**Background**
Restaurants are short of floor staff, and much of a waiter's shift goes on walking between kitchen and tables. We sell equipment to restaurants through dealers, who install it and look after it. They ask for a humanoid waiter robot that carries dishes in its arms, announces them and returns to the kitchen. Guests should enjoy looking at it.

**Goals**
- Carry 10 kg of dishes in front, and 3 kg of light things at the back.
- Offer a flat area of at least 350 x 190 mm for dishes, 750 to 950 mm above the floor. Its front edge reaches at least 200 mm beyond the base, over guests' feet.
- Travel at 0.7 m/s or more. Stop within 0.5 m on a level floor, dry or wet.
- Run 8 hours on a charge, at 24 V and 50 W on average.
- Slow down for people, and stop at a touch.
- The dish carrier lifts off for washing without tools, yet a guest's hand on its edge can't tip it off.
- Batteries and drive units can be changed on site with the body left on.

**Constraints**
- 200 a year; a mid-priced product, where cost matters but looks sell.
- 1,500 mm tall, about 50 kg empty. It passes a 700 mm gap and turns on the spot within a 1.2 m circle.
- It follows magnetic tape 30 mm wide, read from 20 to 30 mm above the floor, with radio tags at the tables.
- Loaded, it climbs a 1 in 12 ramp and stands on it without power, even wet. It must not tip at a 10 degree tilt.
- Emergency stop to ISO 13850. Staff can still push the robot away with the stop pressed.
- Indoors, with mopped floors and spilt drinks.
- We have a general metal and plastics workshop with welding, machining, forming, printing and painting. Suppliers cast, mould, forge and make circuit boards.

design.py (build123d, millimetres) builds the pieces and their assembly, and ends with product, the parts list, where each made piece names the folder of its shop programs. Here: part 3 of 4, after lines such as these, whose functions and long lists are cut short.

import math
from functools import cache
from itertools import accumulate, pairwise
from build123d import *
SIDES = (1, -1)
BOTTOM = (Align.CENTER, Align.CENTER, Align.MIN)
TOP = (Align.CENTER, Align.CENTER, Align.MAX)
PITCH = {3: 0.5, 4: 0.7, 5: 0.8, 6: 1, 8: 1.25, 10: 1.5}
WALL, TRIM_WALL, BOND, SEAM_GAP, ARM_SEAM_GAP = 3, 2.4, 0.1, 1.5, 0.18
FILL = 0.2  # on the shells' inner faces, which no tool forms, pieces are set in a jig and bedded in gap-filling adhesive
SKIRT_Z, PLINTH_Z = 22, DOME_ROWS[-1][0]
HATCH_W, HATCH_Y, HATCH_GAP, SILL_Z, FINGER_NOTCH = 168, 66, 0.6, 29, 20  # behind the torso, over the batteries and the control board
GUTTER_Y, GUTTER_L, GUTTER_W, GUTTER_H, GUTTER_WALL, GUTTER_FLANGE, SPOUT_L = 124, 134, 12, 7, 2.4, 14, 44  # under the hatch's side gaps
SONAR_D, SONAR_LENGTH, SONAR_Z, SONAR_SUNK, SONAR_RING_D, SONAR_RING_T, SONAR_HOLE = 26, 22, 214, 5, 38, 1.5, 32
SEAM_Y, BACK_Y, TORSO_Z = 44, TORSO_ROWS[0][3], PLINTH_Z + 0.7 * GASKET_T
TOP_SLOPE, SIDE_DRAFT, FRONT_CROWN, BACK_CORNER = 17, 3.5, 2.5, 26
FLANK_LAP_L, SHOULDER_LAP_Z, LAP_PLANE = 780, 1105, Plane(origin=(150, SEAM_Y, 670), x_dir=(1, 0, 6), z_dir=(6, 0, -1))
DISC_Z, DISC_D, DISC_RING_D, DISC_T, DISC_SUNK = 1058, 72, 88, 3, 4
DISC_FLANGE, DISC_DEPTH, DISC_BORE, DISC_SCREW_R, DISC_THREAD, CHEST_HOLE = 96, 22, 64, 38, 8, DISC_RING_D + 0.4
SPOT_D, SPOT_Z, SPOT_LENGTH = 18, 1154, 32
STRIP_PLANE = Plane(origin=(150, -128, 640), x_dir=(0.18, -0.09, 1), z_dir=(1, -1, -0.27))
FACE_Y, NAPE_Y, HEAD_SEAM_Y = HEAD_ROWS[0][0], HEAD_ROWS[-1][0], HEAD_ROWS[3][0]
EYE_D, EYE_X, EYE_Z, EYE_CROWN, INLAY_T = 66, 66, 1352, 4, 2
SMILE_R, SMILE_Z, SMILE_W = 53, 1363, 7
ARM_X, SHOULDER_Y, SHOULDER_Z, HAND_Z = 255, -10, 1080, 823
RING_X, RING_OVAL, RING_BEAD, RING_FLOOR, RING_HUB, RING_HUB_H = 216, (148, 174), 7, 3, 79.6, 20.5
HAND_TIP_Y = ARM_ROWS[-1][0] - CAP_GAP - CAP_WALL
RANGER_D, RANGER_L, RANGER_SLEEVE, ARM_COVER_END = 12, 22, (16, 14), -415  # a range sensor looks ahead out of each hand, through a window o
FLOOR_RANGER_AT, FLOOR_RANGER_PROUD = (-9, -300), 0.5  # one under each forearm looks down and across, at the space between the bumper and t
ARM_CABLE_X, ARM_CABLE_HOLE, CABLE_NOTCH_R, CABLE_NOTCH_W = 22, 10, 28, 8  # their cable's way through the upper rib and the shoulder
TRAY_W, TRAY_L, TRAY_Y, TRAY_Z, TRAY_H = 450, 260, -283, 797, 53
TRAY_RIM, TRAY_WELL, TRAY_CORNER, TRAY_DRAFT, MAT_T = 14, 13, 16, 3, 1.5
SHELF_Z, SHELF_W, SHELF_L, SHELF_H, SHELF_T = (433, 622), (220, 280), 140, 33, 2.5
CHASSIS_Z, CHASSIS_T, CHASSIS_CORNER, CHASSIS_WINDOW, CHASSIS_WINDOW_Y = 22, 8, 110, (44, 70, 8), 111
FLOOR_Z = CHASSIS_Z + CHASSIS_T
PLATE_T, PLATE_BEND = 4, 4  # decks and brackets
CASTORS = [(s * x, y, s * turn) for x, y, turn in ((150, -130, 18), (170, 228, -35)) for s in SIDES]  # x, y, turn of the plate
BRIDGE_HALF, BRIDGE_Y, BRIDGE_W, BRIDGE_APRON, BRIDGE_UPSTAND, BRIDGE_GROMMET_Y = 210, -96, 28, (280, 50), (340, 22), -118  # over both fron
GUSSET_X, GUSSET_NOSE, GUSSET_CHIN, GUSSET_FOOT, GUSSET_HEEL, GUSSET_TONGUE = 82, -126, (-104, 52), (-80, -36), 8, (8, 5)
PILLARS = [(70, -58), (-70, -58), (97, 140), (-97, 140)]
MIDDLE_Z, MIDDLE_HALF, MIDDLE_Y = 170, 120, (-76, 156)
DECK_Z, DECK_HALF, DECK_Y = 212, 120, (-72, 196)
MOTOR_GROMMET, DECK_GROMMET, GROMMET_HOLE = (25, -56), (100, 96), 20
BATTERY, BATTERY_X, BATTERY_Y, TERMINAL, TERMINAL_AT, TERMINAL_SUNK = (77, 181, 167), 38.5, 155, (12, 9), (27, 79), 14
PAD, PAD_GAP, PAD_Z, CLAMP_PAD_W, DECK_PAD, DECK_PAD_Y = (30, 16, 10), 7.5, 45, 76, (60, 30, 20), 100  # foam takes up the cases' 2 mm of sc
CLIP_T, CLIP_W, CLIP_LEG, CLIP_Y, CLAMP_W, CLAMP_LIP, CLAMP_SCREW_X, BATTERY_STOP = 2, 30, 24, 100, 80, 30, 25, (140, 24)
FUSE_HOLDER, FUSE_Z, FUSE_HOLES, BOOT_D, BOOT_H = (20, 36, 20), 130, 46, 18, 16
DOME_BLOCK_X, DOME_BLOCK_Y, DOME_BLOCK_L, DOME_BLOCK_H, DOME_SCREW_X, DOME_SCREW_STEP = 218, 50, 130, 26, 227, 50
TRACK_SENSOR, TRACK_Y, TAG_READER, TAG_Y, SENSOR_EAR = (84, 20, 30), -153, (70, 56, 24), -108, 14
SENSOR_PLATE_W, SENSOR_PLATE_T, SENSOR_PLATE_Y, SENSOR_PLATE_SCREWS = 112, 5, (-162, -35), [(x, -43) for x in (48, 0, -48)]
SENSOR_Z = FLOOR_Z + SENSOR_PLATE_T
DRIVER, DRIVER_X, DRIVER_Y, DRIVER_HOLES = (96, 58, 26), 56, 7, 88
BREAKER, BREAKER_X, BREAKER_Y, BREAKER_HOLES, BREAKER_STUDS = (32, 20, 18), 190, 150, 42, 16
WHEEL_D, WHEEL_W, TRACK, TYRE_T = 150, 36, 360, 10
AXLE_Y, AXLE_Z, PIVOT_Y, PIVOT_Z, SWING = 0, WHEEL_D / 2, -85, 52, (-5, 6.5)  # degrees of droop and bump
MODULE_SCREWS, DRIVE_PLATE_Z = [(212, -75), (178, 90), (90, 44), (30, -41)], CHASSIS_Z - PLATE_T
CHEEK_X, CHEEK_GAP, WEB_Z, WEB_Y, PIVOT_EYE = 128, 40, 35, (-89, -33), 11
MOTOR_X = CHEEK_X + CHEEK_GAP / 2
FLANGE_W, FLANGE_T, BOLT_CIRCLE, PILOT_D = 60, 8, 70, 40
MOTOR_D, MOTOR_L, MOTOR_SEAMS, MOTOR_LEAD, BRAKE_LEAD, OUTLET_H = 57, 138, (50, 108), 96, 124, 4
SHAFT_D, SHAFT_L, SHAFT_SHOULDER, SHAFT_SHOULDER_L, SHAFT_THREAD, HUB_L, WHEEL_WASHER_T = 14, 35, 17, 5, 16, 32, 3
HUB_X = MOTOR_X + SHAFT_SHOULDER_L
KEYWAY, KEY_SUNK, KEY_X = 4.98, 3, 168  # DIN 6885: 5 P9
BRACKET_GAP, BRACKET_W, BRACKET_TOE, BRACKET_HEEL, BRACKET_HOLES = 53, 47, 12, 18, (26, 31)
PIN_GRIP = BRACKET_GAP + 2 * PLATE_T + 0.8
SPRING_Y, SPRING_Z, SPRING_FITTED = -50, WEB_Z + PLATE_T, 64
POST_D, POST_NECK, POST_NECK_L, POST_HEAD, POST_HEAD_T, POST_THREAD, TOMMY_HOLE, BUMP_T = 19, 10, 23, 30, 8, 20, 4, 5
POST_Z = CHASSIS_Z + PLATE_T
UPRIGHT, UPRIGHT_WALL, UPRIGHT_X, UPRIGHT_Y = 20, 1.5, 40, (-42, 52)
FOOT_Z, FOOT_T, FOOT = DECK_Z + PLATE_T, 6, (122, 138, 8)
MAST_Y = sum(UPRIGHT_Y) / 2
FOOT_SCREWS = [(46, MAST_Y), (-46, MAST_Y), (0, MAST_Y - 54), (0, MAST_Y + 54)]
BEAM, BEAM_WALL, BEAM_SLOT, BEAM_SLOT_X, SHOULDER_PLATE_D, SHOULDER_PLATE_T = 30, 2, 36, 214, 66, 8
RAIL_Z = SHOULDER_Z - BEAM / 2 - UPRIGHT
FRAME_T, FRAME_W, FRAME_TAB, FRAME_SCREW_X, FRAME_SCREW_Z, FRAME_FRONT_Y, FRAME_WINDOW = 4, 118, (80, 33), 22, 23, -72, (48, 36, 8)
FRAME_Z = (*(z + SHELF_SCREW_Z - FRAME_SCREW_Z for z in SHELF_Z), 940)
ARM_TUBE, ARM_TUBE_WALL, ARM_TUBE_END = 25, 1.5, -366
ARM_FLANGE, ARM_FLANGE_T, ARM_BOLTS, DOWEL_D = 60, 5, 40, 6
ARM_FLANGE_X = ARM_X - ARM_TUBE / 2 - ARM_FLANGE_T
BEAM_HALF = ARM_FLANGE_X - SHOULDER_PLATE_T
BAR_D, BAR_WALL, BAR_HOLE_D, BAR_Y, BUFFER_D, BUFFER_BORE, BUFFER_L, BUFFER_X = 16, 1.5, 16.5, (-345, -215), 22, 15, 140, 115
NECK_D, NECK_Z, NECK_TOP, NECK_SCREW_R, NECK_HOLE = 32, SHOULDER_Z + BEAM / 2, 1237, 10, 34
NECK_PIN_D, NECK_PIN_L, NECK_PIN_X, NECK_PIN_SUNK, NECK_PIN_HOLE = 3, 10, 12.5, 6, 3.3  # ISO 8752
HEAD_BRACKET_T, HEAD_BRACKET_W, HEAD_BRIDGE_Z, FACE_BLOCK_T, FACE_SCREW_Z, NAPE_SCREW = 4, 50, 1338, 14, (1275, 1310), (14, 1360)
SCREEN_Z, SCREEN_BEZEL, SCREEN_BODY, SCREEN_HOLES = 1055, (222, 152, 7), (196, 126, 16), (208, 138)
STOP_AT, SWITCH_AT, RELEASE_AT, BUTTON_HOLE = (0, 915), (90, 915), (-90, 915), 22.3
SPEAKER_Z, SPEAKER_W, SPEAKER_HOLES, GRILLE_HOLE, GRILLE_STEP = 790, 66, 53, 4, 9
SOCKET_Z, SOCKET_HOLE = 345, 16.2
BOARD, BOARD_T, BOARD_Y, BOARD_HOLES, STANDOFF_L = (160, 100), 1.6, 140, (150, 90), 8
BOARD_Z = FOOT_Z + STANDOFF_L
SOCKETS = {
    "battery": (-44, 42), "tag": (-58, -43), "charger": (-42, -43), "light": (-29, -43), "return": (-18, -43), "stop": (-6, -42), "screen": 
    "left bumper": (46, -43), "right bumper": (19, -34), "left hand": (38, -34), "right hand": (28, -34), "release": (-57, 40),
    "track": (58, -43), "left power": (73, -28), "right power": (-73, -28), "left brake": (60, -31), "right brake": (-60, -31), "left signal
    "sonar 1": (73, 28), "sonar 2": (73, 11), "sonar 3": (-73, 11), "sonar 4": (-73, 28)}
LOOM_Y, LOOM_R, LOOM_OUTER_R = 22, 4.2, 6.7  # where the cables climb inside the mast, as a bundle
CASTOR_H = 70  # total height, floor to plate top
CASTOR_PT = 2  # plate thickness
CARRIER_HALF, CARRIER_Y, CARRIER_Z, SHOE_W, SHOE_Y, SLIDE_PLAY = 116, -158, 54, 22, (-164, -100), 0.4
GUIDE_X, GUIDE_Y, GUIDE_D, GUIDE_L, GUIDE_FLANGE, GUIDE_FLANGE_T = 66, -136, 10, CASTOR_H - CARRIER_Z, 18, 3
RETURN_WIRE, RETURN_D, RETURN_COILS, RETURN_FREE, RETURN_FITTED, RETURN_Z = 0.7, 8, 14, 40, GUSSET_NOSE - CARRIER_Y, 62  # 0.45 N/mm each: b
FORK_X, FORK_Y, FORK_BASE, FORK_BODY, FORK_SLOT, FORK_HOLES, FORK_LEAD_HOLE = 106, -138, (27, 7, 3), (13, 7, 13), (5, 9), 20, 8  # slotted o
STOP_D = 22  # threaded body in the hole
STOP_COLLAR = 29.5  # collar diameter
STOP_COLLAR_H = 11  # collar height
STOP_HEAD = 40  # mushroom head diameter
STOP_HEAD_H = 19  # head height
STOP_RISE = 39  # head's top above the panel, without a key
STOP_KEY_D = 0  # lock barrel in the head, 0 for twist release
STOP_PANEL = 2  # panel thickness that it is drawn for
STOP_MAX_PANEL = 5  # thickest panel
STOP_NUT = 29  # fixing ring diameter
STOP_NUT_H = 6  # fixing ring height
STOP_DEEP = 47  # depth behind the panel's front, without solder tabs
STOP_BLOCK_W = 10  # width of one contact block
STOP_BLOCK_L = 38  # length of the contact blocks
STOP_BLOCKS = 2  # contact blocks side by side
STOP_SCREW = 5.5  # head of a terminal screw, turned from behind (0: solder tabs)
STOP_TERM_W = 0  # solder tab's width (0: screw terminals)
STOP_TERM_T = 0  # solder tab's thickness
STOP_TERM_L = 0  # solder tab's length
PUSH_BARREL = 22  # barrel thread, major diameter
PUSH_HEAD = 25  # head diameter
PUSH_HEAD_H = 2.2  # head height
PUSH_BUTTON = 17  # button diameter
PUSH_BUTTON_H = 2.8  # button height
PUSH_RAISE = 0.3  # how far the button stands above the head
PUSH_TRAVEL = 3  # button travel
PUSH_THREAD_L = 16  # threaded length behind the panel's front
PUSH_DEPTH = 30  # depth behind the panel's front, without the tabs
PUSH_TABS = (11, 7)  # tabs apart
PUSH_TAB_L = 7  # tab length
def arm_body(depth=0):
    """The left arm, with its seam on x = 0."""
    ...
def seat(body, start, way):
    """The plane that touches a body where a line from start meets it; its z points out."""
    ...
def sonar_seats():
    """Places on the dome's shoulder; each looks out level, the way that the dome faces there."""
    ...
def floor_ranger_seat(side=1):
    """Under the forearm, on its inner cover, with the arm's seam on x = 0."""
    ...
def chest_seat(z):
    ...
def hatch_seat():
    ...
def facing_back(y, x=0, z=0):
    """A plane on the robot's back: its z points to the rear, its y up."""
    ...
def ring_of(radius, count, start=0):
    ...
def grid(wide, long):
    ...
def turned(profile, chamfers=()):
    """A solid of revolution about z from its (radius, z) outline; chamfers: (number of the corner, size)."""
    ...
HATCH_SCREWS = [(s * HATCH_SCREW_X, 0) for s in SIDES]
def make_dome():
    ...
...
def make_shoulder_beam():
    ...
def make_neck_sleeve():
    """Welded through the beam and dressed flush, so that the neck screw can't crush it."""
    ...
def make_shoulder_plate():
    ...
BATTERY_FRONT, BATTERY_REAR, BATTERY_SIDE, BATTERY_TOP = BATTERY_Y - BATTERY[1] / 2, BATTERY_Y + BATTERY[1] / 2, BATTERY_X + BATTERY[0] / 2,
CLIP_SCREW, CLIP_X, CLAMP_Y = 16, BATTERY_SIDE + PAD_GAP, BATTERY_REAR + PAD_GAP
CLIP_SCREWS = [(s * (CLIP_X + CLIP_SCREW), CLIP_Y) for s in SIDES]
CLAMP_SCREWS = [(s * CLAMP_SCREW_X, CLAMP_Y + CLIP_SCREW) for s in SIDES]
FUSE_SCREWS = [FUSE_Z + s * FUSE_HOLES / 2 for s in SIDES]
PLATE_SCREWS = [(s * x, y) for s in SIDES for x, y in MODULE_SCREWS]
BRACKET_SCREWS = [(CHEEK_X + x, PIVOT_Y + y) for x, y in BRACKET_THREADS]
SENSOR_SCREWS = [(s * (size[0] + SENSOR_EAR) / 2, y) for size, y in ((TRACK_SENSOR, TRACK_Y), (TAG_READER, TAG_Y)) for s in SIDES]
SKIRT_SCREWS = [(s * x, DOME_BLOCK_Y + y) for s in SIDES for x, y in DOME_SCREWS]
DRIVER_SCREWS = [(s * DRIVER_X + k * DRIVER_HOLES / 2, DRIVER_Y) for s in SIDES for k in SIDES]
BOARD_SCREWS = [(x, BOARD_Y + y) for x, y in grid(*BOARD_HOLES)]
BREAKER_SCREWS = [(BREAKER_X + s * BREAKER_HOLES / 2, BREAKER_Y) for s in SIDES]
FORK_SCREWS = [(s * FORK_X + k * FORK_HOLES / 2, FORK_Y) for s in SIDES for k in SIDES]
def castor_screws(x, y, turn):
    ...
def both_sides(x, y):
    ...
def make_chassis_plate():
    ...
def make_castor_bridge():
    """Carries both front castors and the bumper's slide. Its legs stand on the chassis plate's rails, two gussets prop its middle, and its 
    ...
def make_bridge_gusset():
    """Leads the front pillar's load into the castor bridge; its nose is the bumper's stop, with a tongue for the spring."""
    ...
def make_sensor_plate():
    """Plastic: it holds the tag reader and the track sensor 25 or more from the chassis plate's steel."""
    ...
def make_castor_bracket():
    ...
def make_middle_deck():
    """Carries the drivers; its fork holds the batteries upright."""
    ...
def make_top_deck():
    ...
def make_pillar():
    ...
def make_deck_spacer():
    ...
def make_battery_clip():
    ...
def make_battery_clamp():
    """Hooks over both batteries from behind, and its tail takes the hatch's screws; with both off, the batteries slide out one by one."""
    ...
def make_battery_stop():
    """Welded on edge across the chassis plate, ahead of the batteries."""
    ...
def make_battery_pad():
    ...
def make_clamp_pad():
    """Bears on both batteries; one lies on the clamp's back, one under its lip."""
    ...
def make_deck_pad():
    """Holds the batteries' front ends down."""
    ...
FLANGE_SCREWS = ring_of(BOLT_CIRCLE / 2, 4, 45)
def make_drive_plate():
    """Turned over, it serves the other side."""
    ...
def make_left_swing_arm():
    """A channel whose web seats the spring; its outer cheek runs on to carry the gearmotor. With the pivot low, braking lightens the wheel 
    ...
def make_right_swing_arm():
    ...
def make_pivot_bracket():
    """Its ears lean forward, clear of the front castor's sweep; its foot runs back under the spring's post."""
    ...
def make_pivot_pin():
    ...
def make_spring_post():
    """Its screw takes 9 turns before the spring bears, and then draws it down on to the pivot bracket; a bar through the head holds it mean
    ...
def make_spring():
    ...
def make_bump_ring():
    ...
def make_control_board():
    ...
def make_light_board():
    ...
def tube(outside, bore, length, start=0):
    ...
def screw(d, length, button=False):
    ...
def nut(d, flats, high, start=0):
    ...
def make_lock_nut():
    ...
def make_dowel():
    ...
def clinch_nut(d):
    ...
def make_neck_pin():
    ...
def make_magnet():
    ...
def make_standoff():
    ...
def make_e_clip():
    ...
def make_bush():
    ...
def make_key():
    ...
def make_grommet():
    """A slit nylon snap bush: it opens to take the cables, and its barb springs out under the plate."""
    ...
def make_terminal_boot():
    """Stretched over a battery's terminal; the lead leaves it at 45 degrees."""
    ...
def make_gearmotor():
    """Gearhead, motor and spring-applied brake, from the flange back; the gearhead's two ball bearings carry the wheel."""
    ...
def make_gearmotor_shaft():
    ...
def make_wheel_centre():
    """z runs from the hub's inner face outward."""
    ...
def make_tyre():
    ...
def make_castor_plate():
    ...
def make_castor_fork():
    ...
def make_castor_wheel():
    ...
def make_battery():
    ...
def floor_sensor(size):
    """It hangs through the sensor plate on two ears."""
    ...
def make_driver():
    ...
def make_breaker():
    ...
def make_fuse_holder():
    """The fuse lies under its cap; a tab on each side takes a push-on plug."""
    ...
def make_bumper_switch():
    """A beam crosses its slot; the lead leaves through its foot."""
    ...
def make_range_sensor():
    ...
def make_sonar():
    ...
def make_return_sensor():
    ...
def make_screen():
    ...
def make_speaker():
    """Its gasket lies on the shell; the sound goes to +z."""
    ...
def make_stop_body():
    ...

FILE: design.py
def make_stop_head():
    with BuildPart() as head:
        with Locations((0, 0, STOP_RISE - STOP_HEAD_H / 2)):
            Cylinder(STOP_HEAD / 2, STOP_HEAD_H)
        fillet(head.edges().group_by(Axis.Z)[-1], 0.5 * STOP_HEAD_H)
        fillet(head.edges().group_by(Axis.Z)[0], 1.5)
        with Locations((0, 0, STOP_COLLAR_H - 0.8)):
            Cylinder(0.41 * STOP_D, STOP_RISE - STOP_COLLAR_H - 2, align=(Align.CENTER, Align.CENTER, Align.MIN))
        if STOP_KEY_D:
            with Locations((0, 0, STOP_RISE - 1)):
                Cylinder(STOP_KEY_D / 2, 5, align=(Align.CENTER, Align.CENTER, Align.MIN))
            with Locations((0, 0, STOP_RISE + 4)):
                Box(2, 0.55 * STOP_KEY_D, 6, mode=Mode.SUBTRACT)  # keyway
        else:
            with BuildSketch(Plane.XY.offset(STOP_RISE)):  # arrows that show the way to turn
                for a in (0, 120, 240):
                    SlotArc(CenterArc((0, 0), 0.19 * STOP_HEAD, a, 60), 0.035 * STOP_HEAD)
                    with Locations(Location((0.19 * STOP_HEAD * math.cos(math.radians(a)), 0.19 * STOP_HEAD * math.sin(math.radians(a)), 0), (0, 0, a + 30))):
                        RegularPolygon(0.07 * STOP_HEAD, 3)
            extrude(amount=-0.7, mode=Mode.SUBTRACT)
    return head.part


def make_stop_nut():
    with BuildPart() as nut:
        with Locations((0, 0, -STOP_PANEL - STOP_NUT_H / 2)):
            Cylinder(STOP_NUT / 2, STOP_NUT_H)
            with PolarLocations(STOP_NUT / 2, 12):
                Cylinder(0.05 * STOP_NUT, STOP_NUT_H, mode=Mode.SUBTRACT)
            Cylinder(STOP_D / 2, STOP_NUT_H, mode=Mode.SUBTRACT)
    return nut.part


def make_stop_contacts():
    top = -STOP_MAX_PANEL - STOP_NUT_H - 2
    with BuildPart() as contacts:
        with Locations((0, 0, top - 3)):
            Box(STOP_COLLAR, STOP_COLLAR, 6)  # coupling on the body's end
        fillet(contacts.edges().filter_by(Axis.Z), 2)
        with Locations((0, 0, (top - 6 - STOP_DEEP) / 2)):
            with GridLocations(STOP_BLOCK_W, 0, STOP_BLOCKS, 1):
                Box(STOP_BLOCK_W - 0.3, STOP_BLOCK_L, STOP_DEEP + top - 6)
        if STOP_SCREW:
            with GridLocations(STOP_BLOCK_W, STOP_BLOCK_L, STOP_BLOCKS, 2):
                with Locations((0, 0, 8 - STOP_DEEP)):
                    Box(4.5, 12, 4.5, mode=Mode.SUBTRACT)  # the wire goes in at the block's end
            with GridLocations(STOP_BLOCK_W, STOP_BLOCK_L - 10, STOP_BLOCKS, 2):
                with Locations((0, 0, -STOP_DEEP)):
                    Cylinder(STOP_SCREW / 2 + 0.5, 6, mode=Mode.SUBTRACT)
                with Locations((0, 0, 2.2 - STOP_DEEP)):
                    Cylinder(STOP_SCREW / 2, 2.4)  # terminal screw, sunk
                with Locations((0, 0, 1 - STOP_DEEP)):
                    Box(STOP_SCREW, 1, 1.6, mode=Mode.SUBTRACT)
        else:
            with Locations((0, 0, -STOP_DEEP - STOP_TERM_L / 2)):
                with GridLocations(STOP_BLOCK_W, STOP_BLOCK_L - 1.6 * STOP_TERM_W, STOP_BLOCKS, 2):
                    Box(STOP_TERM_W, STOP_TERM_T, STOP_TERM_L)
    return contacts.part


def make_power_switch():
    return turned([(0, -32), (9, -32), (9, -22), (11, -22), (11, 0), (12.5, 0), (12.5, 1), (11, 2), (8, 2), (8, 1.5), (0, 1.5)])


def make_release_body():
    with BuildPart() as body:
        Cylinder(PUSH_HEAD / 2, PUSH_HEAD_H, align=BOTTOM)
        chamfer(body.edges().sort_by(Axis.Z)[-1], 0.8)
        Cylinder(PUSH_BARREL / 2, PUSH_THREAD_L, align=TOP)
        Cylinder(PUSH_BARREL / 2 - 1, PUSH_DEPTH, align=TOP)  # switch block
        with Locations(*[(x, y, -PUSH_DEPTH) for x, y in grid(*PUSH_TABS)]):
            Box(0.5, 2.8, PUSH_TAB_L, align=TOP)
        with Locations((0, 0, PUSH_HEAD_H)):
            Cylinder(PUSH_BUTTON / 2 + 0.1, PUSH_BUTTON_H - PUSH_RAISE + PUSH_TRAVEL + 0.1, align=TOP, mode=Mode.SUBTRACT)
    return body.part


def make_release_button():
    with BuildPart() as button:
        with Locations((0, 0, PUSH_HEAD_H + PUSH_RAISE)):
            Cylinder(PUSH_BUTTON / 2, PUSH_BUTTON_H, align=TOP)
        fillet(button.edges().sort_by(Axis.Z)[-1], 0.25)
    return button.part


def make_charge_socket():
    """It is pushed in from inside; its nut is outside."""
    return turned([(0, -12), (4, -12), (4, -7.5), (8, -7.5), (8, -2.5), (9.5, -2.5), (9.5, 0), (8, 0), (8, 11.5), (6.6, 11.5), (6.6, 2), (0, 2)])


# Places
def at(x=0, y=0, z=0, turn=0):
    return Location((x, y, z), (0, 0, turn))


def under(x, y, z):
    """Upside down, for a screw that is driven upward."""
    return Location((x, y, z), (180, 0, 0))


def outward(side, x, y=AXLE_Y, z=AXLE_Z):
    """On a crosswise axis, with z pointing out of that side and x to the front."""
    return Plane((side * x, y, z), x_dir=(0, -1, 0), z_dir=(side, 0, 0)).location


def inward(side, x, y=AXLE_Y, z=AXLE_Z):
    return outward(side, x, y, z) * Rot(180, 0, 0)


def rearward(x, y, z):
    return facing_back(y, x, z).location


def forward(x, y, z):
    return Plane((x, y, z), x_dir=(1, 0, 0), z_dir=(0, -1, 0)).location


def ring_place(side):
    lean = math.radians(SIDE_DRAFT)
    return Plane((side * RING_X, SHOULDER_Y, SHOULDER_Z), x_dir=(0, 0, -side), z_dir=(side * math.cos(lean), -math.sin(lean), 0)).location


def flank_place(plane, side):
    flip = Vector(side, 1, 1)
    origin, along, out = (Vector(*(a * b for a, b in zip(v, flip))) for v in (plane.origin, plane.x_dir, plane.z_dir))
    return Plane(origin, x_dir=along, z_dir=out).location


def seal_place(side, y):
    face = seat(arm_body(), (-100, y, HAND_Z), (1, 0, 0))
    return Plane((side * (ARM_X + face.origin.X), y, HAND_Z), z_dir=(side * face.z_dir.X, face.z_dir.Y, face.z_dir.Z)).location


def pad_places():
    """On the battery stop, and on the clips."""
    return [*(rearward(s * BATTERY_X, BATTERY_FRONT - PAD_GAP, PAD_Z) for s in SIDES), *(inward(s, CLIP_X, CLIP_Y, PAD_Z) for s in SIDES)]


def upper_arm_place(side):
    """The right arm takes the left one's upper pieces, turned about the upper arm."""
    return at(ARM_X) if side > 0 else at(-ARM_X, 2 * SHOULDER_Y, turn=180)


def forearm_place(side):
    return at(ARM_X) if side > 0 else Location((-ARM_X, 0, 2 * HAND_Z), (0, 180, 0))


def ranger_planes(side):
    """The faces of the range sensors in the hand and under the forearm."""
    floor = floor_ranger_seat(side).offset(FLOOR_RANGER_PROUD)
    return Plane(forward(side * ARM_X, HAND_TIP_Y, HAND_Z)), Plane(at(side * ARM_X) * floor.location)


def castor_screw_path(dx):
    """Down out of its thread, aside past the fork, and away; dx: how far it stands beside the swivel's axis."""
    return [[0, 0, -8.5], [round(math.copysign(max(22 - abs(dx), 1), dx), 1), 0, 0], [0, 0, -70]]


# Cables
def cable(d, finish, *corners, moving="frame"):
    """A cable along straight runs, with bends of just over three diameters; its first run may lie on a moving body."""
    points = [Vector(c) for c in corners]
    runs = [(b - a).normalized() for a, b in pairwise(points)]
    way = [(points[0], runs[0])]
    for corner, before, after in zip(points[1:], runs, runs[1:]):
        reach = 3.2 * d * math.tan(math.radians(before.get_angle(after)) / 2)
        way += [(corner - before * reach, before), (corner + after * reach, after)]
    way.append((points[-1], runs[-1]))
    return {"d": d, "finish": finish, "through": [[moving if k < 2 else "frame", [round(v, 1) for v in p], [round(v, 3) for v in run]] for k, (p, run) in enumerate(way)]}


def socket(name, z=249, shift=0):
    """Out of a socket on the control board, and up to the height of the run."""
    x, y = SOCKETS[name]
    return (x + shift, BOARD_Y + y, BOARD_Z + BOARD_T), (x + shift, BOARD_Y + y, z)


def into_the_mast(name, lane, z):
    return *socket(name), (6 * lane, 68, 249), (6 * lane, LOOM_Y, 249), (6 * lane, LOOM_Y, z)


def up_the_mast(name, lane, angle, z):
    """From its lane at the mast's foot into the bundle, at that angle round the bundle's middle."""
    x, y = ring_of(LOOM_R, 1, angle)[0]
    return *into_the_mast(name, lane, 360), (x, LOOM_Y + y, 420), (x, LOOM_Y + y, z)


def beside_the_bundle(name, lane_x, angle, z, run_z=258):
    """A thin cable: over the other lanes into the mast, and up in a groove of the bundle."""
    (x, y), behind = ring_of(LOOM_OUTER_R, 1, angle)[0], LOOM_Y + 7
    return *socket(name, run_z), (lane_x, 68, run_z), (lane_x, behind, run_z), (lane_x, behind, 405), (x, LOOM_Y + y, 445), (x, LOOM_Y + y, z)


def service_loop(x, z):
    """A loop toward the front, which lets the back shell come off far enough to reach its plugs."""
    return (x, -22, z - 30), (x, -22, z)


def from_behind(plane, depth, lead=20):
    return plane.origin - plane.z_dir * (depth + lead), plane.origin - plane.z_dir * depth


LEAD_TURNS = {(1, -1): 120, (-1, -1): 60, (1, 1): -30, (-1, 1): -50}  # side and end of a battery terminal: the way that its lead leaves


def terminal(side, end):
    return Vector(side * (BATTERY_X + TERMINAL_AT[0]), BATTERY_Y + end * TERMINAL_AT[1], BATTERY_TOP - TERMINAL_SUNK + TERMINAL[1])


def out_of_boot(side, end, rise=13):
    return terminal(side, end), terminal(side, end) + Vector(*ring_of(rise, 1, LEAD_TURNS[side, end])[0], rise)


def slack_loop(x, y, top=140, low=62):
    """From a socket on the gearmotor forward into a hanging loop, which lets the drive module down until its plugs can be reached."""
    return (x, AXLE_Y, AXLE_Z + MOTOR_D / 2 + OUTLET_H), (x, AXLE_Y, top), (x, AXLE_Y - 40, top), (x, AXLE_Y - 40, low), (x, y, low), (x, y, top - 25)

def floor_sensor_cable(side):
    """Down ahead of the decks and through the castor bridge: into the track sensor's back (1), or the tag reader's top (-1)."""
    x, y, top = 4 * side, BRIDGE_GROMMET_Y, SKIRT_Z + TAG_READER[2]
    name, *end = ("track", (x, y, top + 3), (x, TRACK_Y + TRACK_SENSOR[1] / 2, top + 3)) if side > 0 else ("tag", (x, y, top))
    return cable(4, "grey plastic", *socket(name, 244), (side * 70, 60, 244), (side * 70, -55, 244), (side * 30, -85, 238), (side * 30, -85, 165), (x, y, 110), *end)


def bumper_cable(side, name):
    x, z = SOCKETS[f"{name} bumper"][0], 238
    return cable(3, "grey plastic", *socket(f"{name} bumper", z), (x + 10 * side, 76, z), (side * 84, 70, z), (side * 84, -84, z), (side * 84, -84, 160), (side * FORK_X, FORK_Y, 100), (side * FORK_X, FORK_Y, CASTOR_H))


def arm_cables(side, name):
    """Up the mast, behind the shoulder beam and along the outside of the arm's tubes to the sensor under the forearm, and from there on to the one in the hand."""
    hand, floor = (from_behind(plane, RANGER_L, 12) for plane in ranger_planes(side))
    mast, behind, port = beside_the_bundle(f"{name} hand", 3.5 * side, 90 - 30 * side, SHOULDER_Z), SHOULDER_Y + CABLE_NOTCH_R, Vector(0, 2.5, 0)
    arm = [
        (-150, behind, SHOULDER_Z), (5, behind, SHOULDER_Z), (5, behind, 1050), (ARM_CABLE_X, SHOULDER_Y + 16, 1025), (ARM_CABLE_X, SHOULDER_Y, 1005), (ARM_CABLE_X, SHOULDER_Y, 860), (18, -50, HAND_Z),
        (18, -170, HAND_Z - 20), (4, -235, HAND_Z - 37), (4, -275, HAND_Z - 37)]
    return [
        cable(3, "grey plastic", *mast, *((side * (ARM_X + x), y, z) for x, y, z in arm), *(p + port for p in floor)),
        cable(3, "grey plastic", *(p - port for p in floor[::-1]), (side * (ARM_X + 8), ARM_TUBE_END, HAND_Z - 30), *hand)]


def side_cables(side, name):
    (gx, gy), (mx, my), z = DECK_GROMMET, MOTOR_GROMMET, MIDDLE_Z + PLATE_T + 14
    front, rear, arm = DRIVER_Y - DRIVER[1] / 2, DRIVER_Y + DRIVER[1] / 2, f"{name} swing arm"
    outer, inner = (1, 2) if side > 0 else (4, 3)
    corner, ahead = (from_behind(sonar_seats()[k - 1], SONAR_SUNK + SONAR_LENGTH, 14) for k in (outer, inner))
    return [
        cable(5, "black rubber", *socket(f"{name} power"), (side * gx, gy - 3, 249), (side * gx, gy - 3, z), (side * 90, 60, z), (side * 90, rear, z)),
        cable(4, "grey plastic", *socket(f"{name} signals", 244), (side * gx, gy + 3.5, 244), (side * gx, gy + 3.5, z - 6), (side * 82, 60, z - 6), (side * 82, rear, z - 6)),
        cable(6, "black rubber", *slack_loop(side * (MOTOR_X - MOTOR_LEAD), AXLE_Y - 80), (side * (mx + 3), my, 150), (side * (mx + 3), my, z + 6), (side * (mx + 3), front, z + 6), moving=arm),
        cable(
            4, "black rubber", *slack_loop(side * (MOTOR_X - BRAKE_LEAD), AXLE_Y - 76), (side * (mx - 4), my, 150), (side * (mx - 4), my, z + 18), (side * 60, -38, z + 18), (side * 112, -38, z + 4), (side * 112, 60, z + 4),
            (side * (gx + 5), gy, z + 4), (side * (gx + 5), gy, 255), *socket(f"{name} brake", 255)[::-1], moving=arm),
        cable(3.5, "grey plastic", *socket(f"sonar {outer}", 242), (side * 135, BOARD_Y + 28, 242), (side * 135, 30, 242), (side * 130, -30, SONAR_Z), *corner),
        cable(3.5, "grey plastic", *socket(f"sonar {inner}", 242), (side * 126, BOARD_Y + 11, 242), (side * 126, 0, 242), (side * 100, -55, 228), (side * 66, -62, 228), *ahead),
        floor_sensor_cable(side), bumper_cable(side, name), *arm_cables(side, name)]


def link_lead(side):
    """From a battery's front terminal back over its top, clear of the mast's screws, to the fuse."""
    x, y, z = side * (CLAMP_W / 2 + 6), CLAMP_Y + CLIP_T + FUSE_HOLDER[2] / 2, BATTERY_TOP + 6
    return cable(4, "red plastic", *out_of_boot(side, -1), (x, 120, z), (x, CLAMP_Y, z), (x, y, FUSE_Z + 40), (x, y, FUSE_Z), (side * FUSE_HOLDER[0] / 2, y, FUSE_Z))


def loom():
    """All cables; those that reach the control board end there in keyed plugs, and only like units have like plugs."""
    stud, light = FLOOR_Z + BREAKER[2] + 6, chest_seat(DISC_Z)
    back, (inlet, outlet) = BACK_Y - WALL, (BREAKER_X + s * BREAKER_STUDS / 2 for s in SIDES)
    return [
        link_lead(1), link_lead(-1),
        cable(4, "red plastic", *out_of_boot(1, 1), (130, 212, 196), (inlet, 175, 130), (inlet, BREAKER_Y, 90), (inlet, BREAKER_Y, stud)),
        cable(4, "red plastic", *socket("battery", shift=2), (-10, 206, 240), (115, 204, 224), (outlet, 165, 150), (outlet, BREAKER_Y, 110), (outlet, BREAKER_Y, stud)),
        cable(4, "black plastic", *out_of_boot(-1, 1, 30), (-46, 208, 250), *socket("battery", 250, -2)[::-1]),
        *side_cables(1, "left"), *side_cables(-1, "right"),
        cable(4, "black rubber", *into_the_mast("charger", -3, SOCKET_Z - 30), (-72, LOOM_Y, SOCKET_Z - 30), (-72, 34, SOCKET_Z), (-10, 34, SOCKET_Z), (0, 50, SOCKET_Z), (0, back - 12, SOCKET_Z)),
        cable(4, "grey plastic", *up_the_mast("light", -2, 210, 985), (-12, -96, 985), *from_behind(light, DISC_DEPTH + BOARD_T)),
        cable(4, "grey plastic", *up_the_mast("return", -1, 270, 1005), (0, -78, 1005), (0, -78, 1085), *from_behind(chest_seat(SPOT_Z), SPOT_LENGTH)),
        cable(4, "grey plastic", *up_the_mast("screen", 1, 90, SCREEN_Z - 75), *service_loop(24, SCREEN_Z - 45), (24, BACK_Y - SCREEN_BODY[2], SCREEN_Z - 45)),
        cable(4, "grey plastic", *up_the_mast("speaker", 2, 330, SPEAKER_Z - 55), *service_loop(13, SPEAKER_Z - 25), (13, back - 7, SPEAKER_Z - 25)),
        cable(4, "yellow plastic", *up_the_mast("stop", 0, 150, STOP_AT[1] - 30), (-34, LOOM_Y + 2, STOP_AT[1] - 30), *service_loop(-34, STOP_AT[1]), (-8, BACK_Y - STOP_DEEP, STOP_AT[1])),
        cable(
            3, "black rubber", *beside_the_bundle("release", -10, 180, RELEASE_AT[1] - 45), (RELEASE_AT[0], LOOM_Y, RELEASE_AT[1] - 30), *service_loop(*RELEASE_AT),
            (RELEASE_AT[0], BACK_Y - PUSH_DEPTH, RELEASE_AT[1])),
        cable(4, "black rubber", *up_the_mast("switch", 3, 30, SWITCH_AT[1] - 30), (SWITCH_AT[0], LOOM_Y, SWITCH_AT[1] - 30), *service_loop(SWITCH_AT[0], SWITCH_AT[1]), (SWITCH_AT[0], BACK_Y - 32, SWITCH_AT[1]))]


# Parts list and order of assembly
WHITE, RED, BLACK, GREY = "#f2f2f2 paint", "#8e2a2c paint", "black paint", "dark grey paint"
STEEL, ALUMINIUM = "mild steel S235", "aluminium 6061-T6"
UP, DOWN, FRONT, REAR = [0, 0, 1], [0, 0, -1], [0, -1, 0], [0, 1, 0]
NAMED_SIDES = ((1, 1, "left"), (2, -1, "right"))
SONAR_SEATS = [f"{place} sonar seat" for place in ("Left corner", "Left front", "Right front", "Right corner")]


def made(material, finish, *names):
    return {name: {"folder": name.lower().replace(" ", "_"), "material": material, "finish": finish} for name in names}


def standard(what, finish, *names):
    return {name: {"bought": what, "finish": finish} for name in names}


def bought(what, material, finish, grams, *threads):
    return {"bought": what, "material": material, "finish": finish, "grams": grams, **({"threads": list(threads)} if threads else {})}


def thread(d, start, end, male=False, pitch=None):
    return {"male": male, "d": d, "pitch": pitch or PITCH[d], "from": list(start), "to": list(end)}


def copies(name, count, lot=1):
    """The names of that many copies; lot 2 is the next as many."""
    return [f"{name}-{(lot - 1) * count + k + 1}" for k in range(count)]


def put(names, way=None, travel=40):
    step = {"put": [names] if isinstance(names, str) else names}
    return {**step, "from": [round(v, 4) for v in way], "travel": travel} if way else step


def group(name, *steps):
    return {"group": name, "steps": list(steps)}


def castor(k):
    return [f"Castor {part}-{k}" for part in ("plate", "fork", "wheel")]


def drive_module(k, side, name):
    out, inner = [side, 0, 0], [-side, 0, 0]
    return [
        group(
            f"{name} swing arm", put(f"{name.title()} swing arm-1"), put(f"Pivot bush-{2 * k - 1}", out, 15), put(f"Pivot bush-{2 * k}", inner, 15),
            put([f"Gearmotor-{k}", f"Gearmotor shaft-{k}"], inner, 100), put(copies("Motor screw", 4, k), inner, 140), put(f"Key-{k}", FRONT, 10)),
        group(f"{name} post", put(f"Spring post-{k}"), put(f"Bump ring-{2 * k}", DOWN)),
        group(
            f"{name} drive", put(f"Drive plate-{k}"), put(f"Pivot bracket-{k}", UP), put(f"Bump ring-{2 * k - 1}", UP), put(copies("Bracket screw", 4, k), DOWN), put(f"@{name} swing arm", UP, 60),
            put(f"Pivot pin-{k}", out, 80), put(f"Pin clip-{k}", UP, 15), put(f"Spring-{k}", UP, 80), put(f"@{name} post", UP, 90), put(f"Post screw-{k}", DOWN),
            put([f"Wheel centre-{k}", f"Tyre-{k}"], out, 60), put(f"Wheel washer-{k}", out), put(f"Wheel screw-{k}", out))]


def arm_unit(k, side, name):
    out, inner, title = [side, 0, 0], [-side, 0, 0], name.title()
    return group(
        f"{name} arm", put(f"Upper arm tube-{k}"), put(f"{title} forearm tube-1", FRONT), put(f"Arm flange-{k}", inner), put(f"Upper arm rib-{k}", [0, -side, 0], 70), put(f"Forearm rib-{k}", FRONT, 110),
        put(f"{title} inner arm cover-1", inner, 60), put(copies("Bar seal", 2, k), inner, 15), put(f"{title} outer arm cover-1", out, 60), put(f"Hand cap-{k}", FRONT, 70), put(f"Shoulder ring-{k}", inner),
        *(put(sensor, plane.z_dir, 30) for sensor, plane in zip(copies("Range sensor", 2, k), ranger_planes(side))))


def side_joins(k, name):
    title = name.title()
    inner, outer, forearm = f"{title} inner arm cover-1", f"{title} outer arm cover-1", f"{title} forearm tube-1"
    welded = [(f"Upper arm tube-{k}", forearm), (f"Upper arm tube-{k}", f"Arm flange-{k}"), ("Shoulder beam-1", f"Shoulder plate-{k}"), ("Shoulder beam-1", f"Mast rail-{k}"),
              *((f"Mast rail-{k}", upright) for upright in copies("Upright", 2, k))]
    bonded = [(f"Upper arm rib-{k}", f"Upper arm tube-{k}"), (f"Forearm rib-{k}", forearm), *((cover, f"{rib} rib-{k}") for cover in (inner, outer) for rib in ("Upper arm", "Forearm")),
              (inner, outer), (f"Cap magnet-{k}", f"Shoulder cap-{k}"), (f"Hand cap-{k}", outer), (f"Hand cap-{k}", inner), (f"Shoulder ring-{k}", inner), *((seal, inner) for seal in copies("Bar seal", 2, k)),
              *((piece, "Torso front-1") for piece in (f"{title} strip-1", f"{title} flank lap-1", f"{title} shoulder lap-1", *copies("Seam block", 3, k))),
              (f"Dome block-{k}", "Dome-1"), (f"Gutter-{k}", "Dome-1"), (f"Eye-{k}", "Face shell-1"), (f"Bump ring-{2 * k - 1}", f"Pivot bracket-{k}"), *zip(copies("Range sensor", 2, k), (f"Hand cap-{k}", inner)),
              (f"Battery pad-{k}", "Battery stop-1"), (f"Battery pad-{k + 2}", f"Battery clip-{k}"), (f"Clamp pad-{k}", "Battery clamp-1")]
    pressed = [*((bush, f"{title} swing arm-1") for bush in copies("Pivot bush", 2, k)), (f"Key-{k}", f"Gearmotor shaft-{k}"), *((boot, f"Battery-{k}") for boot in copies("Terminal boot", 2, k)),
               (f"Bump ring-{2 * k}", f"Spring post-{k}"), (f"Dowel-{k}", f"Shoulder plate-{k}"), *((insert, f"Dome block-{k}") for insert in copies("Dome insert", 3, k)),
               *((insert, ("Belly block-1", "Chest block-1")[k - 1]) for insert in copies("Shell insert", 2, k)), *zip(copies("Seam insert", 3, k), copies("Seam block", 3, k)), (f"Face insert-{k}", "Face block-1"),
               *((buffer, f"Carrier bar-{k}") for buffer in copies("Tray buffer", 2, k)), (f"Hatch nut-{k}", "Battery clamp-1"), *((nut, "Top deck-1") for nut in copies("Mast nut", 2, k))]
    snapped = [(f"Pin clip-{k}", f"Pivot pin-{k}"), (f"Grommet-{k}", "Middle deck-1"), (f"Grommet-{k + 2}", "Top deck-1")]
    return [[*pair, how] for how, pairs in (("weld", welded), ("glue", bonded), ("press", pressed), ("snap", snapped), ("magnet", [(f"Cap magnet-{k}", f"Upper arm tube-{k}")])) for pair in pairs]


MOTOR = "brushless planetary gear motor 24 V 60 W, 30:1, 100 rpm, 3 N m, 60 mm flange, Hall sensors, 600 N radial load, spring-applied brake 24 V 3 W 0.1 N m"
WHEEL = "polyurethane drive wheel 150 x 36, keyed bore 14"
CASTOR = "swivel castor, top plate 60 x 50, 50 x 20 rubber, trail 15, 40 kg"
STOP = "emergency stop button 22 mm, 40 mm head, twist release, 2 NC"
SWITCH = "flat latching power switch, stainless, M22 x 1, 5 A, lit 24 V"
RELEASE = "panel push button 22 mm, momentary, flush, 2 NO, 5 A"
SOCKET = "round charging socket, M16 x 1, 3 pins, 48 V, 7 A"

if __name__ == "__main__":
    m3_nut, insert, washer, m4_washer, m4_insert = nut(3, 5.5, 2.4), tube(6, 5, 10, -10), tube(17, 6.4, WHEEL_WASHER_T), tube(9, 4.3, 0.8), tube(5, 4, 8, -8)
    mast_nut, hatch_nut, gutter, magnet, seam_block, seal = clinch_nut(6), clinch_nut(4), make_gutter(), make_magnet(), make_seam_block(), make_bar_seal()
    pillar, deck_spacer, clip, upright, rail, frame = make_pillar(), make_deck_spacer(), make_battery_clip(), make_upright(), make_mast_rail(), make_mast_frame()
    castor_bracket, castor_plate, castor_fork, castor_wheel = make_castor_bracket(), make_castor_plate(), make_castor_fork(), make_castor_wheel()
    drive_plate, pivot_bracket, pivot_pin, bush, e_clip = make_drive_plate(), make_pivot_bracket(), make_pivot_pin(), make_bush(), make_e_clip()
    motor, motor_shaft, key = make_gearmotor(), make_gearmotor_shaft(), make_key()
    battery_pad, clamp_pad, boot = make_battery_pad(), make_clamp_pad(), make_terminal_boot()
    wheel, tyre, post, spring, bump_ring = make_wheel_centre(), make_tyre(), make_spring_post(), make_spring(), make_bump_ring()
    battery, driver, grommet, standoff, dome_block, sonar = make_battery(), make_driver(), make_grommet(), make_standoff(), make_dome_block(), make_sonar()
    shoulder_plate, dowel, ring, flange, upper_tube = make_shoulder_plate(), make_dowel(), make_shoulder_ring(), make_arm_flange(), make_upper_arm_tube()
    upper_rib, forearm_rib, shoulder_cap, hand_cap = make_upper_arm_rib(), make_forearm_rib(), make_shoulder_cap(), make_hand_cap()
    bar, buffer, eye = make_carrier_bar(), tube(BUFFER_D, BUFFER_BORE, BUFFER_L, -BUFFER_L / 2), make_eye()
    gusset, guide, bumper_spring, bumper_switch, ranger, lock_nut = make_bridge_gusset(), make_bumper_guide(), make_bumper_spring(), make_bumper_switch(), make_range_sensor(), make_lock_nut()
    chest, hatch, back = chest_seat(DISC_Z).location, hatch_seat().location, BACK_Y - WALL
    assembly = Compound(children=[
        at(z=CHASSIS_Z) * make_chassis_plate(),  # Chassis plate-1
        at(z=CASTOR_H) * make_castor_bridge(),  # Castor bridge-1
        *[Plane.YZ.offset(s * GUSSET_X - PLATE_T / 2).location * gusset for s in SIDES],  # Bridge gusset
        *[at(x, y, CASTOR_H, turn) * castor_bracket for x, y, turn in CASTORS[2:]],  # Castor bracket
        *[at(x, y, CASTOR_H, turn) * castor_plate for x, y, turn in CASTORS],  # Castor plate
        *[at(x, y, CASTOR_H, -90) * castor_fork for x, y, _ in CASTORS],  # Castor fork
        *[at(x, y, CASTOR_H, -90) * castor_wheel for x, y, _ in CASTORS],  # Castor wheel
        *[under(x, y, CASTOR_H - CASTOR_PT) * screw(6, 8, True) for place in CASTORS for x, y in castor_screws(*place)],  # Castor screw
        at(z=FLOOR_Z) * make_sensor_plate(),  # Sensor plate-1
        *[at(x, y, SENSOR_Z) * screw(4, 12, True) for x, y in SENSOR_PLATE_SCREWS],  # Sensor plate screw
        at(0, TRACK_Y, SENSOR_Z) * floor_sensor(TRACK_SENSOR),  # Track sensor-1
        at(0, TAG_Y, SENSOR_Z) * floor_sensor(TAG_READER),  # Tag reader-1
        *[at(x, y, SENSOR_Z + 3) * screw(4, 16, True) for x, y in SENSOR_SCREWS],  # Sensor screw
        *[under(x, y, FLOOR_Z) * lock_nut for x, y in SENSOR_SCREWS],  # Sensor nut
        at(BREAKER_X, BREAKER_Y, FLOOR_Z) * make_breaker(),  # Circuit breaker-1
        *[at(x, y, FLOOR_Z + 3) * screw(4, 8, True) for x, y in BREAKER_SCREWS],  # Breaker screw
        *[at(z=DRIVE_PLATE_Z + PLATE_T / 2) * Rot(0, 90 - 90 * s, 0) * at(z=-PLATE_T / 2) * drive_plate for s in SIDES],  # Drive plate
        *[under(x, y, DRIVE_PLATE_Z) * screw(6, 10, True) for x, y in PLATE_SCREWS],  # Module screw
        *[at(s * CHEEK_X, PIVOT_Y, CHASSIS_Z) * pivot_bracket for s in SIDES],  # Pivot bracket
        *[under(s * x, y, DRIVE_PLATE_Z) * screw(5, 8, True) for s in SIDES for x, y in BRACKET_SCREWS],  # Bracket screw
        at(CHEEK_X, AXLE_Y, AXLE_Z) * make_left_swing_arm(),  # Left swing arm-1
        at(-CHEEK_X, AXLE_Y, AXLE_Z) * make_right_swing_arm(),  # Right swing arm-1
        *[face(s, CHEEK_X + k * (CHEEK_GAP / 2 + PLATE_T), PIVOT_Y, PIVOT_Z) * bush for s in SIDES for face, k in ((outward, 1), (inward, -1))],  # Pivot bush
        *[outward(s, CHEEK_X + BRACKET_GAP / 2 + PLATE_T, PIVOT_Y, PIVOT_Z) * pivot_pin for s in SIDES],  # Pivot pin
        *[inward(s, CHEEK_X + BRACKET_GAP / 2 + PLATE_T - PIN_GRIP, PIVOT_Y, PIVOT_Z) * Rot(0, 0, -90 * s) * e_clip for s in SIDES],  # Pin clip
        *[outward(s, MOTOR_X) * Rot(0, 0, -90 * s) * motor for s in SIDES],  # Gearmotor
        *[outward(s, MOTOR_X) * motor_shaft for s in SIDES],  # Gearmotor shaft
        *[inward(s, MOTOR_X - FLANGE_T, AXLE_Y + y, AXLE_Z + z) * screw(4, 12) for s in SIDES for y, z in FLANGE_SCREWS],  # Motor screw
        *[forward(s * KEY_X, AXLE_Y + KEY_SUNK - SHAFT_D / 2, AXLE_Z) * key for s in SIDES],  # Key
        *[outward(s, HUB_X) * wheel for s in SIDES],  # Wheel centre
        *[outward(s, TRACK / 2) * tyre for s in SIDES],  # Tyre
        *[outward(s, HUB_X + HUB_L) * washer for s in SIDES],  # Wheel washer
        *[outward(s, HUB_X + HUB_L + WHEEL_WASHER_T) * screw(6, 16) for s in SIDES],  # Wheel screw
        *[at(s * CHEEK_X, SPRING_Y, POST_Z) * post for s in SIDES],  # Spring post
        *[at(s * CHEEK_X, SPRING_Y, POST_Z + z) * bump_ring for s in SIDES for z in (0, POST_NECK_L - BUMP_T)],  # Bump ring
        *[at(s * CHEEK_X, SPRING_Y, SPRING_Z) * spring for s in SIDES],  # Spring
        *[under(s * CHEEK_X, SPRING_Y, DRIVE_PLATE_Z) * screw(6, 25, True) for s in SIDES],  # Post screw
        *[at(s * BATTERY_X, BATTERY_Y, FLOOR_Z, 90 - 90 * s) * battery for s in SIDES],  # Battery
        *[at(*terminal(s, end), LEAD_TURNS[s, end]) * at(z=-TERMINAL[1]) * boot for s in SIDES for end in SIDES],  # Terminal boot
        forward(0, BATTERY_FRONT - PAD_GAP, FLOOR_Z) * make_battery_stop(),  # Battery stop-1
        *[at(s * CLIP_X, CLIP_Y, FLOOR_Z, 90 - 90 * s) * clip for s in SIDES],  # Battery clip
        at(0, CLAMP_Y, FLOOR_Z) * make_battery_clamp(),  # Battery clamp-1
        *[place * battery_pad for place in pad_places()],  # Battery pad
        *[place * clamp_pad for place in (forward(0, CLAMP_Y, FUSE_Z), under(0, BATTERY_REAR - CLAMP_LIP / 2, BATTERY_TOP + PAD_GAP))],  # Clamp pad
        under(0, DECK_PAD_Y, DECK_Z) * make_deck_pad(),  # Deck pad-1
        rearward(0, CLAMP_Y + CLIP_T, FUSE_Z) * make_fuse_holder(),  # Fuse holder-1
        *[rearward(0, CLAMP_Y + CLIP_T + 3, z) * screw(3, 6, True) for z in FUSE_SCREWS],  # Fuse screw
        *[hatch * under(x, y, -WALL - FILL - CLIP_T) * hatch_nut for x, y in HATCH_SCREWS],  # Hatch nut
        *[at(x, y, FLOOR_Z + CLIP_T) * screw(5, 8, True) for x, y in CLIP_SCREWS + CLAMP_SCREWS],  # Clip screw
        *[at(x, y, FLOOR_Z) * pillar for x, y in PILLARS],  # Pillar
        *[under(x, y, CHASSIS_Z) * screw(8, 20, True) for x, y in PILLARS],  # Pillar screw
        at(z=MIDDLE_Z) * make_middle_deck(),  # Middle deck-1
        *[at(s * DRIVER_X, DRIVER_Y, MIDDLE_Z + PLATE_T) * driver for s in SIDES],  # Motor driver
        *[at(x, y, MIDDLE_Z + PLATE_T + 3) * screw(4, 8, True) for x, y in DRIVER_SCREWS],  # Driver screw
        *[at(x, y, MIDDLE_Z + PLATE_T) * deck_spacer for x, y in PILLARS],  # Deck spacer
        at(z=DECK_Z) * make_top_deck(),  # Top deck-1
        *[under(x, y, DECK_Z) * mast_nut for x, y in FOOT_SCREWS],  # Mast nut
        *[at(x, y, FOOT_Z) * screw(8, 60) for x, y in PILLARS],  # Deck screw
        *[at(x, y, z) * grommet for place, z in ((MOTOR_GROMMET, MIDDLE_Z), (DECK_GROMMET, DECK_Z)) for x, y in both_sides(*place)],  # Grommet
        at(0, BRIDGE_GROMMET_Y, CASTOR_H) * grommet,  # Bridge grommet-1
        *[at(x, y, FOOT_Z) * standoff for x, y in BOARD_SCREWS],  # Standoff
        at(0, BOARD_Y, BOARD_Z) * make_control_board(),  # Control board-1
        *[at(x, y, BOARD_Z + BOARD_T) * screw(3, 6, True) for x, y in BOARD_SCREWS],  # Board screw
        at() * make_dome(),  # Dome-1
        at() * make_bumper(),  # Bumper-1
        at() * make_bumper_carrier(),  # Bumper carrier-1
        *[at(s * GUIDE_X, GUIDE_Y, CARRIER_Z) * guide for s in SIDES],  # Bumper guide
        *[under(s * GUIDE_X, GUIDE_Y, CARRIER_Z - GUIDE_FLANGE_T) * screw(5, 25, True) for s in SIDES],  # Guide screw
        *[forward(s * GUSSET_X, GUSSET_NOSE, RETURN_Z) * bumper_spring for s in SIDES],  # Bumper spring
        *[under(s * FORK_X, FORK_Y, CASTOR_H) * bumper_switch for s in SIDES],  # Bumper switch
        *[under(x, y, CASTOR_H - FORK_BASE[2]) * screw(3, 8, True) for x, y in FORK_SCREWS],  # Bumper switch screw
        at() * make_skirt_trim(),  # Skirt trim-1
        *[at(s * (HATCH_W + HATCH_GAP) / 2, GUTTER_Y, PLINTH_Z - WALL - BOND, 90 - 90 * s) * gutter for s in SIDES],  # Gutter
        at(z=PLINTH_Z) * make_foot_gasket(),  # Foot gasket-1
        at(z=PLINTH_Z) * make_hatch_gasket(),  # Hatch gasket-1
        at() * make_hatch(),  # Hatch-1
        *[hatch * at(x, y) * m4_washer for x, y in HATCH_SCREWS],  # Hatch washer
        *[hatch * at(x, y, 0.8) * screw(4, 8, True) for x, y in HATCH_SCREWS],  # Hatch screw
        *[at(0, DOME_BLOCK_Y, 0, 90 - 90 * s) * dome_block for s in SIDES],  # Dome block
        *[under(x, y, FLOOR_Z) * insert for x, y in SKIRT_SCREWS],  # Dome insert
        *[under(x, y, CHASSIS_Z) * screw(5, 16, True) for x, y in SKIRT_SCREWS],  # Dome screw
        sonar_seats()[0].location * make_left_corner_sonar_seat(),  # Left corner sonar seat-1
        sonar_seats()[1].location * make_left_front_sonar_seat(),  # Left front sonar seat-1
        sonar_seats()[2].location * make_right_front_sonar_seat(),  # Right front sonar seat-1
        sonar_seats()[3].location * make_right_corner_sonar_seat(),  # Right corner sonar seat-1
        *[plane.location * at(z=-SONAR_SUNK) * sonar for plane in sonar_seats()],  # Ultrasonic sensor
        at(0, MAST_Y, FOOT_Z) * make_mast_foot(),  # Mast foot-1
        *[at(x, y, FOOT_Z + FOOT_T) * screw(6, 16) for x, y in FOOT_SCREWS],  # Mast screw
        *[at(s * UPRIGHT_X, y, FOOT_Z + FOOT_T) * upright for s in SIDES for y in UPRIGHT_Y],  # Upright
        *[at(z=z) * frame for z in FRAME_Z],  # Mast frame
        *[at(0, LOOM_Y, z) * grommet for z in FRAME_Z],  # Loom grommet
        *[rearward(s * UPRIGHT_X, MAST_Y, RAIL_Z + UPRIGHT / 2) * rail for s in SIDES],  # Mast rail
        Plane((0, SHOULDER_Y, SHOULDER_Z), x_dir=UP, z_dir=(1, 0, 0)).location * make_shoulder_beam(),  # Shoulder beam-1
        at(0, SHOULDER_Y, NECK_Z - BEAM) * make_neck_sleeve(),  # Neck sleeve-1
        *[outward(s, BEAM_HALF, SHOULDER_Y, SHOULDER_Z) * shoulder_plate for s in SIDES],  # Shoulder plate
        *[outward(s, BEAM_HALF, SHOULDER_Y, SHOULDER_Z) * dowel for s in SIDES],  # Dowel
        at() * make_torso_front(),  # Torso front-1
        at() * make_belly_block(),  # Belly block-1
        at() * make_chest_block(),  # Chest block-1
        *[rearward(s * FRAME_SCREW_X, FRAME_FRONT_Y, z) * insert for z in BLOCK_Z for s in SIDES],  # Shell insert
        *[rearward(s * FRAME_SCREW_X, FRAME_FRONT_Y + FRAME_T, z) * screw(5, 12) for z in BLOCK_Z for s in SIDES],  # Shell screw
        flank_place(STRIP_PLANE, 1) * make_left_strip(),  # Left strip-1
        flank_place(STRIP_PLANE, -1) * make_right_strip(),  # Right strip-1

        flank_place(LAP_PLANE, 1) * make_left_flank_lap(),  # Left flank lap-1
        flank_place(LAP_PLANE, -1) * make_right_flank_lap(),  # Right flank lap-1
        at() * make_left_shoulder_lap(),  # Left shoulder lap-1
        at() * make_right_shoulder_lap(),  # Right shoulder lap-1
        *[plane.location * seam_block for plane in seam_seats()],  # Seam block
        *[rearward(x, SEAM_INSERT_Y, z) * m4_insert for x, z in seam_screws()],  # Seam insert
        chest * make_chest_ring(),  # Chest ring-1
        chest * at(z=-DISC_SUNK - DISC_T) * make_chest_disc(),  # Chest disc-1
        chest * at(z=-DISC_DEPTH - BOARD_T) * make_light_board(),  # Light board-1
        *[chest * under(x, y, -DISC_DEPTH - BOARD_T) * screw(3, 8, True) for x, y in DISC_SCREWS],  # Light screw
        chest_seat(SPOT_Z).location * make_return_sensor(),  # Return sensor-1
        at() * make_torso_back(),  # Torso back-1
        rearward(0, BACK_Y, SCREEN_Z) * make_screen(),  # Touch screen-1
        *[forward(x, back, z) * screw(4, 8, True) for x, z in SCREEN_SCREWS],  # Screen screw
        rearward(STOP_AT[0], BACK_Y, STOP_AT[1]) * make_stop_body(),  # Stop button body-1
        rearward(STOP_AT[0], BACK_Y, STOP_AT[1]) * make_stop_head(),  # Stop button head-1
        rearward(STOP_AT[0], BACK_Y, STOP_AT[1]) * make_stop_contacts(),  # Stop button contacts-1
        rearward(STOP_AT[0], back + STOP_PANEL, STOP_AT[1]) * make_stop_nut(),  # Stop button nut-1
        rearward(SWITCH_AT[0], BACK_Y, SWITCH_AT[1]) * make_power_switch(),  # Power switch-1
        forward(SWITCH_AT[0], back, SWITCH_AT[1]) * nut(22, 25, 3),  # Power switch nut-1
        rearward(RELEASE_AT[0], BACK_Y, RELEASE_AT[1]) * make_release_body(),  # Release button body-1
        rearward(RELEASE_AT[0], BACK_Y, RELEASE_AT[1]) * make_release_button(),  # Release button-1
        forward(RELEASE_AT[0], back, RELEASE_AT[1]) * nut(PUSH_BARREL, 25, 3),  # Release button nut-1
        rearward(0, back, SOCKET_Z) * make_charge_socket(),  # Charge socket-1
        rearward(0, BACK_Y, SOCKET_Z) * nut(16, 18, 2),  # Charge socket nut-1
        rearward(0, back, SPEAKER_Z) * make_speaker(),  # Loudspeaker-1
        *[rearward(x, BACK_Y, z) * screw(3, 10, True) for x, z in SPEAKER_SCREWS],  # Speaker screw
        *[forward(x, back - 3, z) * m3_nut for x, z in SPEAKER_SCREWS],  # Speaker nut
        at(0, BACK_Y, SHELF_Z[0]) * make_lower_rack(),  # Lower rack-1
        at(0, BACK_Y, SHELF_Z[1]) * make_upper_rack(),  # Upper rack-1
        *[rearward(x, BACK_Y + SHELF_T, z) * screw(4, 10, True) for x, z in BACK_SCREWS[:4]],  # Rack screw
        *[rearward(x, BACK_Y, z) * m4_washer for x, z in BACK_SCREWS[4:] + seam_screws()],  # Back washer
        *[rearward(x, BACK_Y + 0.8, z) * screw(4, 8, True) for x, z in BACK_SCREWS[4:]],  # Back screw
        *[rearward(x, BACK_Y + 0.8, z) * screw(4, 10, True) for x, z in seam_screws()],  # Seam screw
        *[ring_place(s) * ring for s in SIDES],  # Shoulder ring
        *[outward(s, ARM_FLANGE_X, SHOULDER_Y, SHOULDER_Z) * flange for s in SIDES],  # Arm flange
        *[outward(s, ARM_FLANGE_X + ARM_FLANGE_T, SHOULDER_Y + y, SHOULDER_Z + z) * screw(6, 12) for s in SIDES for y, z in grid(ARM_BOLTS, ARM_BOLTS)],  # Arm screw
        *[at(s * ARM_X, SHOULDER_Y, HAND_Z) * upper_tube for s in SIDES],  # Upper arm tube
        forward(ARM_X, SHOULDER_Y, HAND_Z) * make_left_forearm_tube(),  # Left forearm tube-1
        forward(-ARM_X, SHOULDER_Y, HAND_Z) * make_right_forearm_tube(),  # Right forearm tube-1
        *[upper_arm_place(s) * upper_rib for s in SIDES],  # Upper arm rib
        *[forearm_place(s) * forearm_rib for s in SIDES],  # Forearm rib
        at(ARM_X) * make_left_inner_arm_cover(),  # Left inner arm cover-1
        at(ARM_X) * make_left_outer_arm_cover(),  # Left outer arm cover-1
        at(-ARM_X) * make_right_inner_arm_cover(),  # Right inner arm cover-1
        at(-ARM_X) * make_right_outer_arm_cover(),  # Right outer arm cover-1
        *[upper_arm_place(s) * shoulder_cap for s in SIDES],  # Shoulder cap
        *[outward(s, ARM_X + ARM_TUBE / 2, SHOULDER_Y, SHOULDER_Z) * magnet for s in SIDES],  # Cap magnet
        *[forearm_place(s) * hand_cap for s in SIDES],  # Hand cap
        *[plane.location * ranger for s in SIDES for plane in ranger_planes(s)],  # Range sensor
        *[seal_place(s, y) * seal for s in SIDES for y in BAR_Y],  # Bar seal
        *[outward(1, 0, y, HAND_Z) * bar for y in BAR_Y],  # Carrier bar
        *[outward(s, BUFFER_X, y, HAND_Z) * buffer for y in BAR_Y for s in SIDES],  # Tray buffer
        at(0, TRAY_Y, TRAY_Z) * make_tray(),  # Tray-1
        at(0, TRAY_Y, TRAY_Z + TRAY_H - TRAY_WELL) * make_tray_mat(),  # Tray mat-1
        at(0, SHOULDER_Y, NECK_Z) * make_neck_post(),  # Neck post-1
        at(NECK_PIN_X, SHOULDER_Y, NECK_Z + NECK_PIN_SUNK - NECK_PIN_L) * make_neck_pin(),  # Neck pin-1
        under(0, SHOULDER_Y, NECK_Z - BEAM) * screw(10, 50),  # Neck screw-1
        at() * make_collar(),  # Collar-1
        at() * make_head_bracket(),  # Head bracket-1
        *[at(x, SHOULDER_Y + y, NECK_TOP + HEAD_BRACKET_T) * screw(5, 12) for x, y in NECK_SCREWS],  # Head screw
        at() * make_face_shell(),  # Face shell-1
        at() * make_head_lap(),  # Head lap-1
        rearward(0, FACE_Y + WALL, sum(FACE_SCREW_Z) / 2) * make_face_block(),  # Face block-1
        *[rearward(0, RISER_Y, z) * m4_insert for z in FACE_SCREW_Z],  # Face insert
        *[rearward(0, RISER_Y + HEAD_BRACKET_T, z) * screw(4, 10, True) for z in FACE_SCREW_Z],  # Face screw
        *[forward(s * EYE_X, FACE_Y, EYE_Z) * eye for s in SIDES],  # Eye
        forward(0, FACE_Y, SMILE_Z) * make_smile(),  # Smile-1
        at() * make_rear_head_shell(),  # Rear head shell-1
        *[rearward(x, NAPE_Y, z) * screw(4, 8, True) for x, z in NAPE_SCREWS],  # Nape screw
    ])

    product = {
        "name": "Humanoid waiter robot",
        "yearly": 200,
        "pieces": {
            **made("ABS", WHITE, "Dome", "Hatch", "Torso front", "Torso back", "Face shell", "Rear head shell", "Collar", *(f"{side} {half} arm cover" for side in ("Left", "Right") for half in ("inner", "outer"))),
            **made("ABS", RED, "Bumper", "Skirt trim", "Left strip", "Right strip", "Shoulder ring"),
            **made("PA12", RED, "Shoulder cap", "Hand cap"),
            **made("PA12", WHITE, *SONAR_SEATS),
            **made("PA12", "white plastic", "Left shoulder lap", "Right shoulder lap"),
            **made("PETG", "white plastic", "Head lap"),
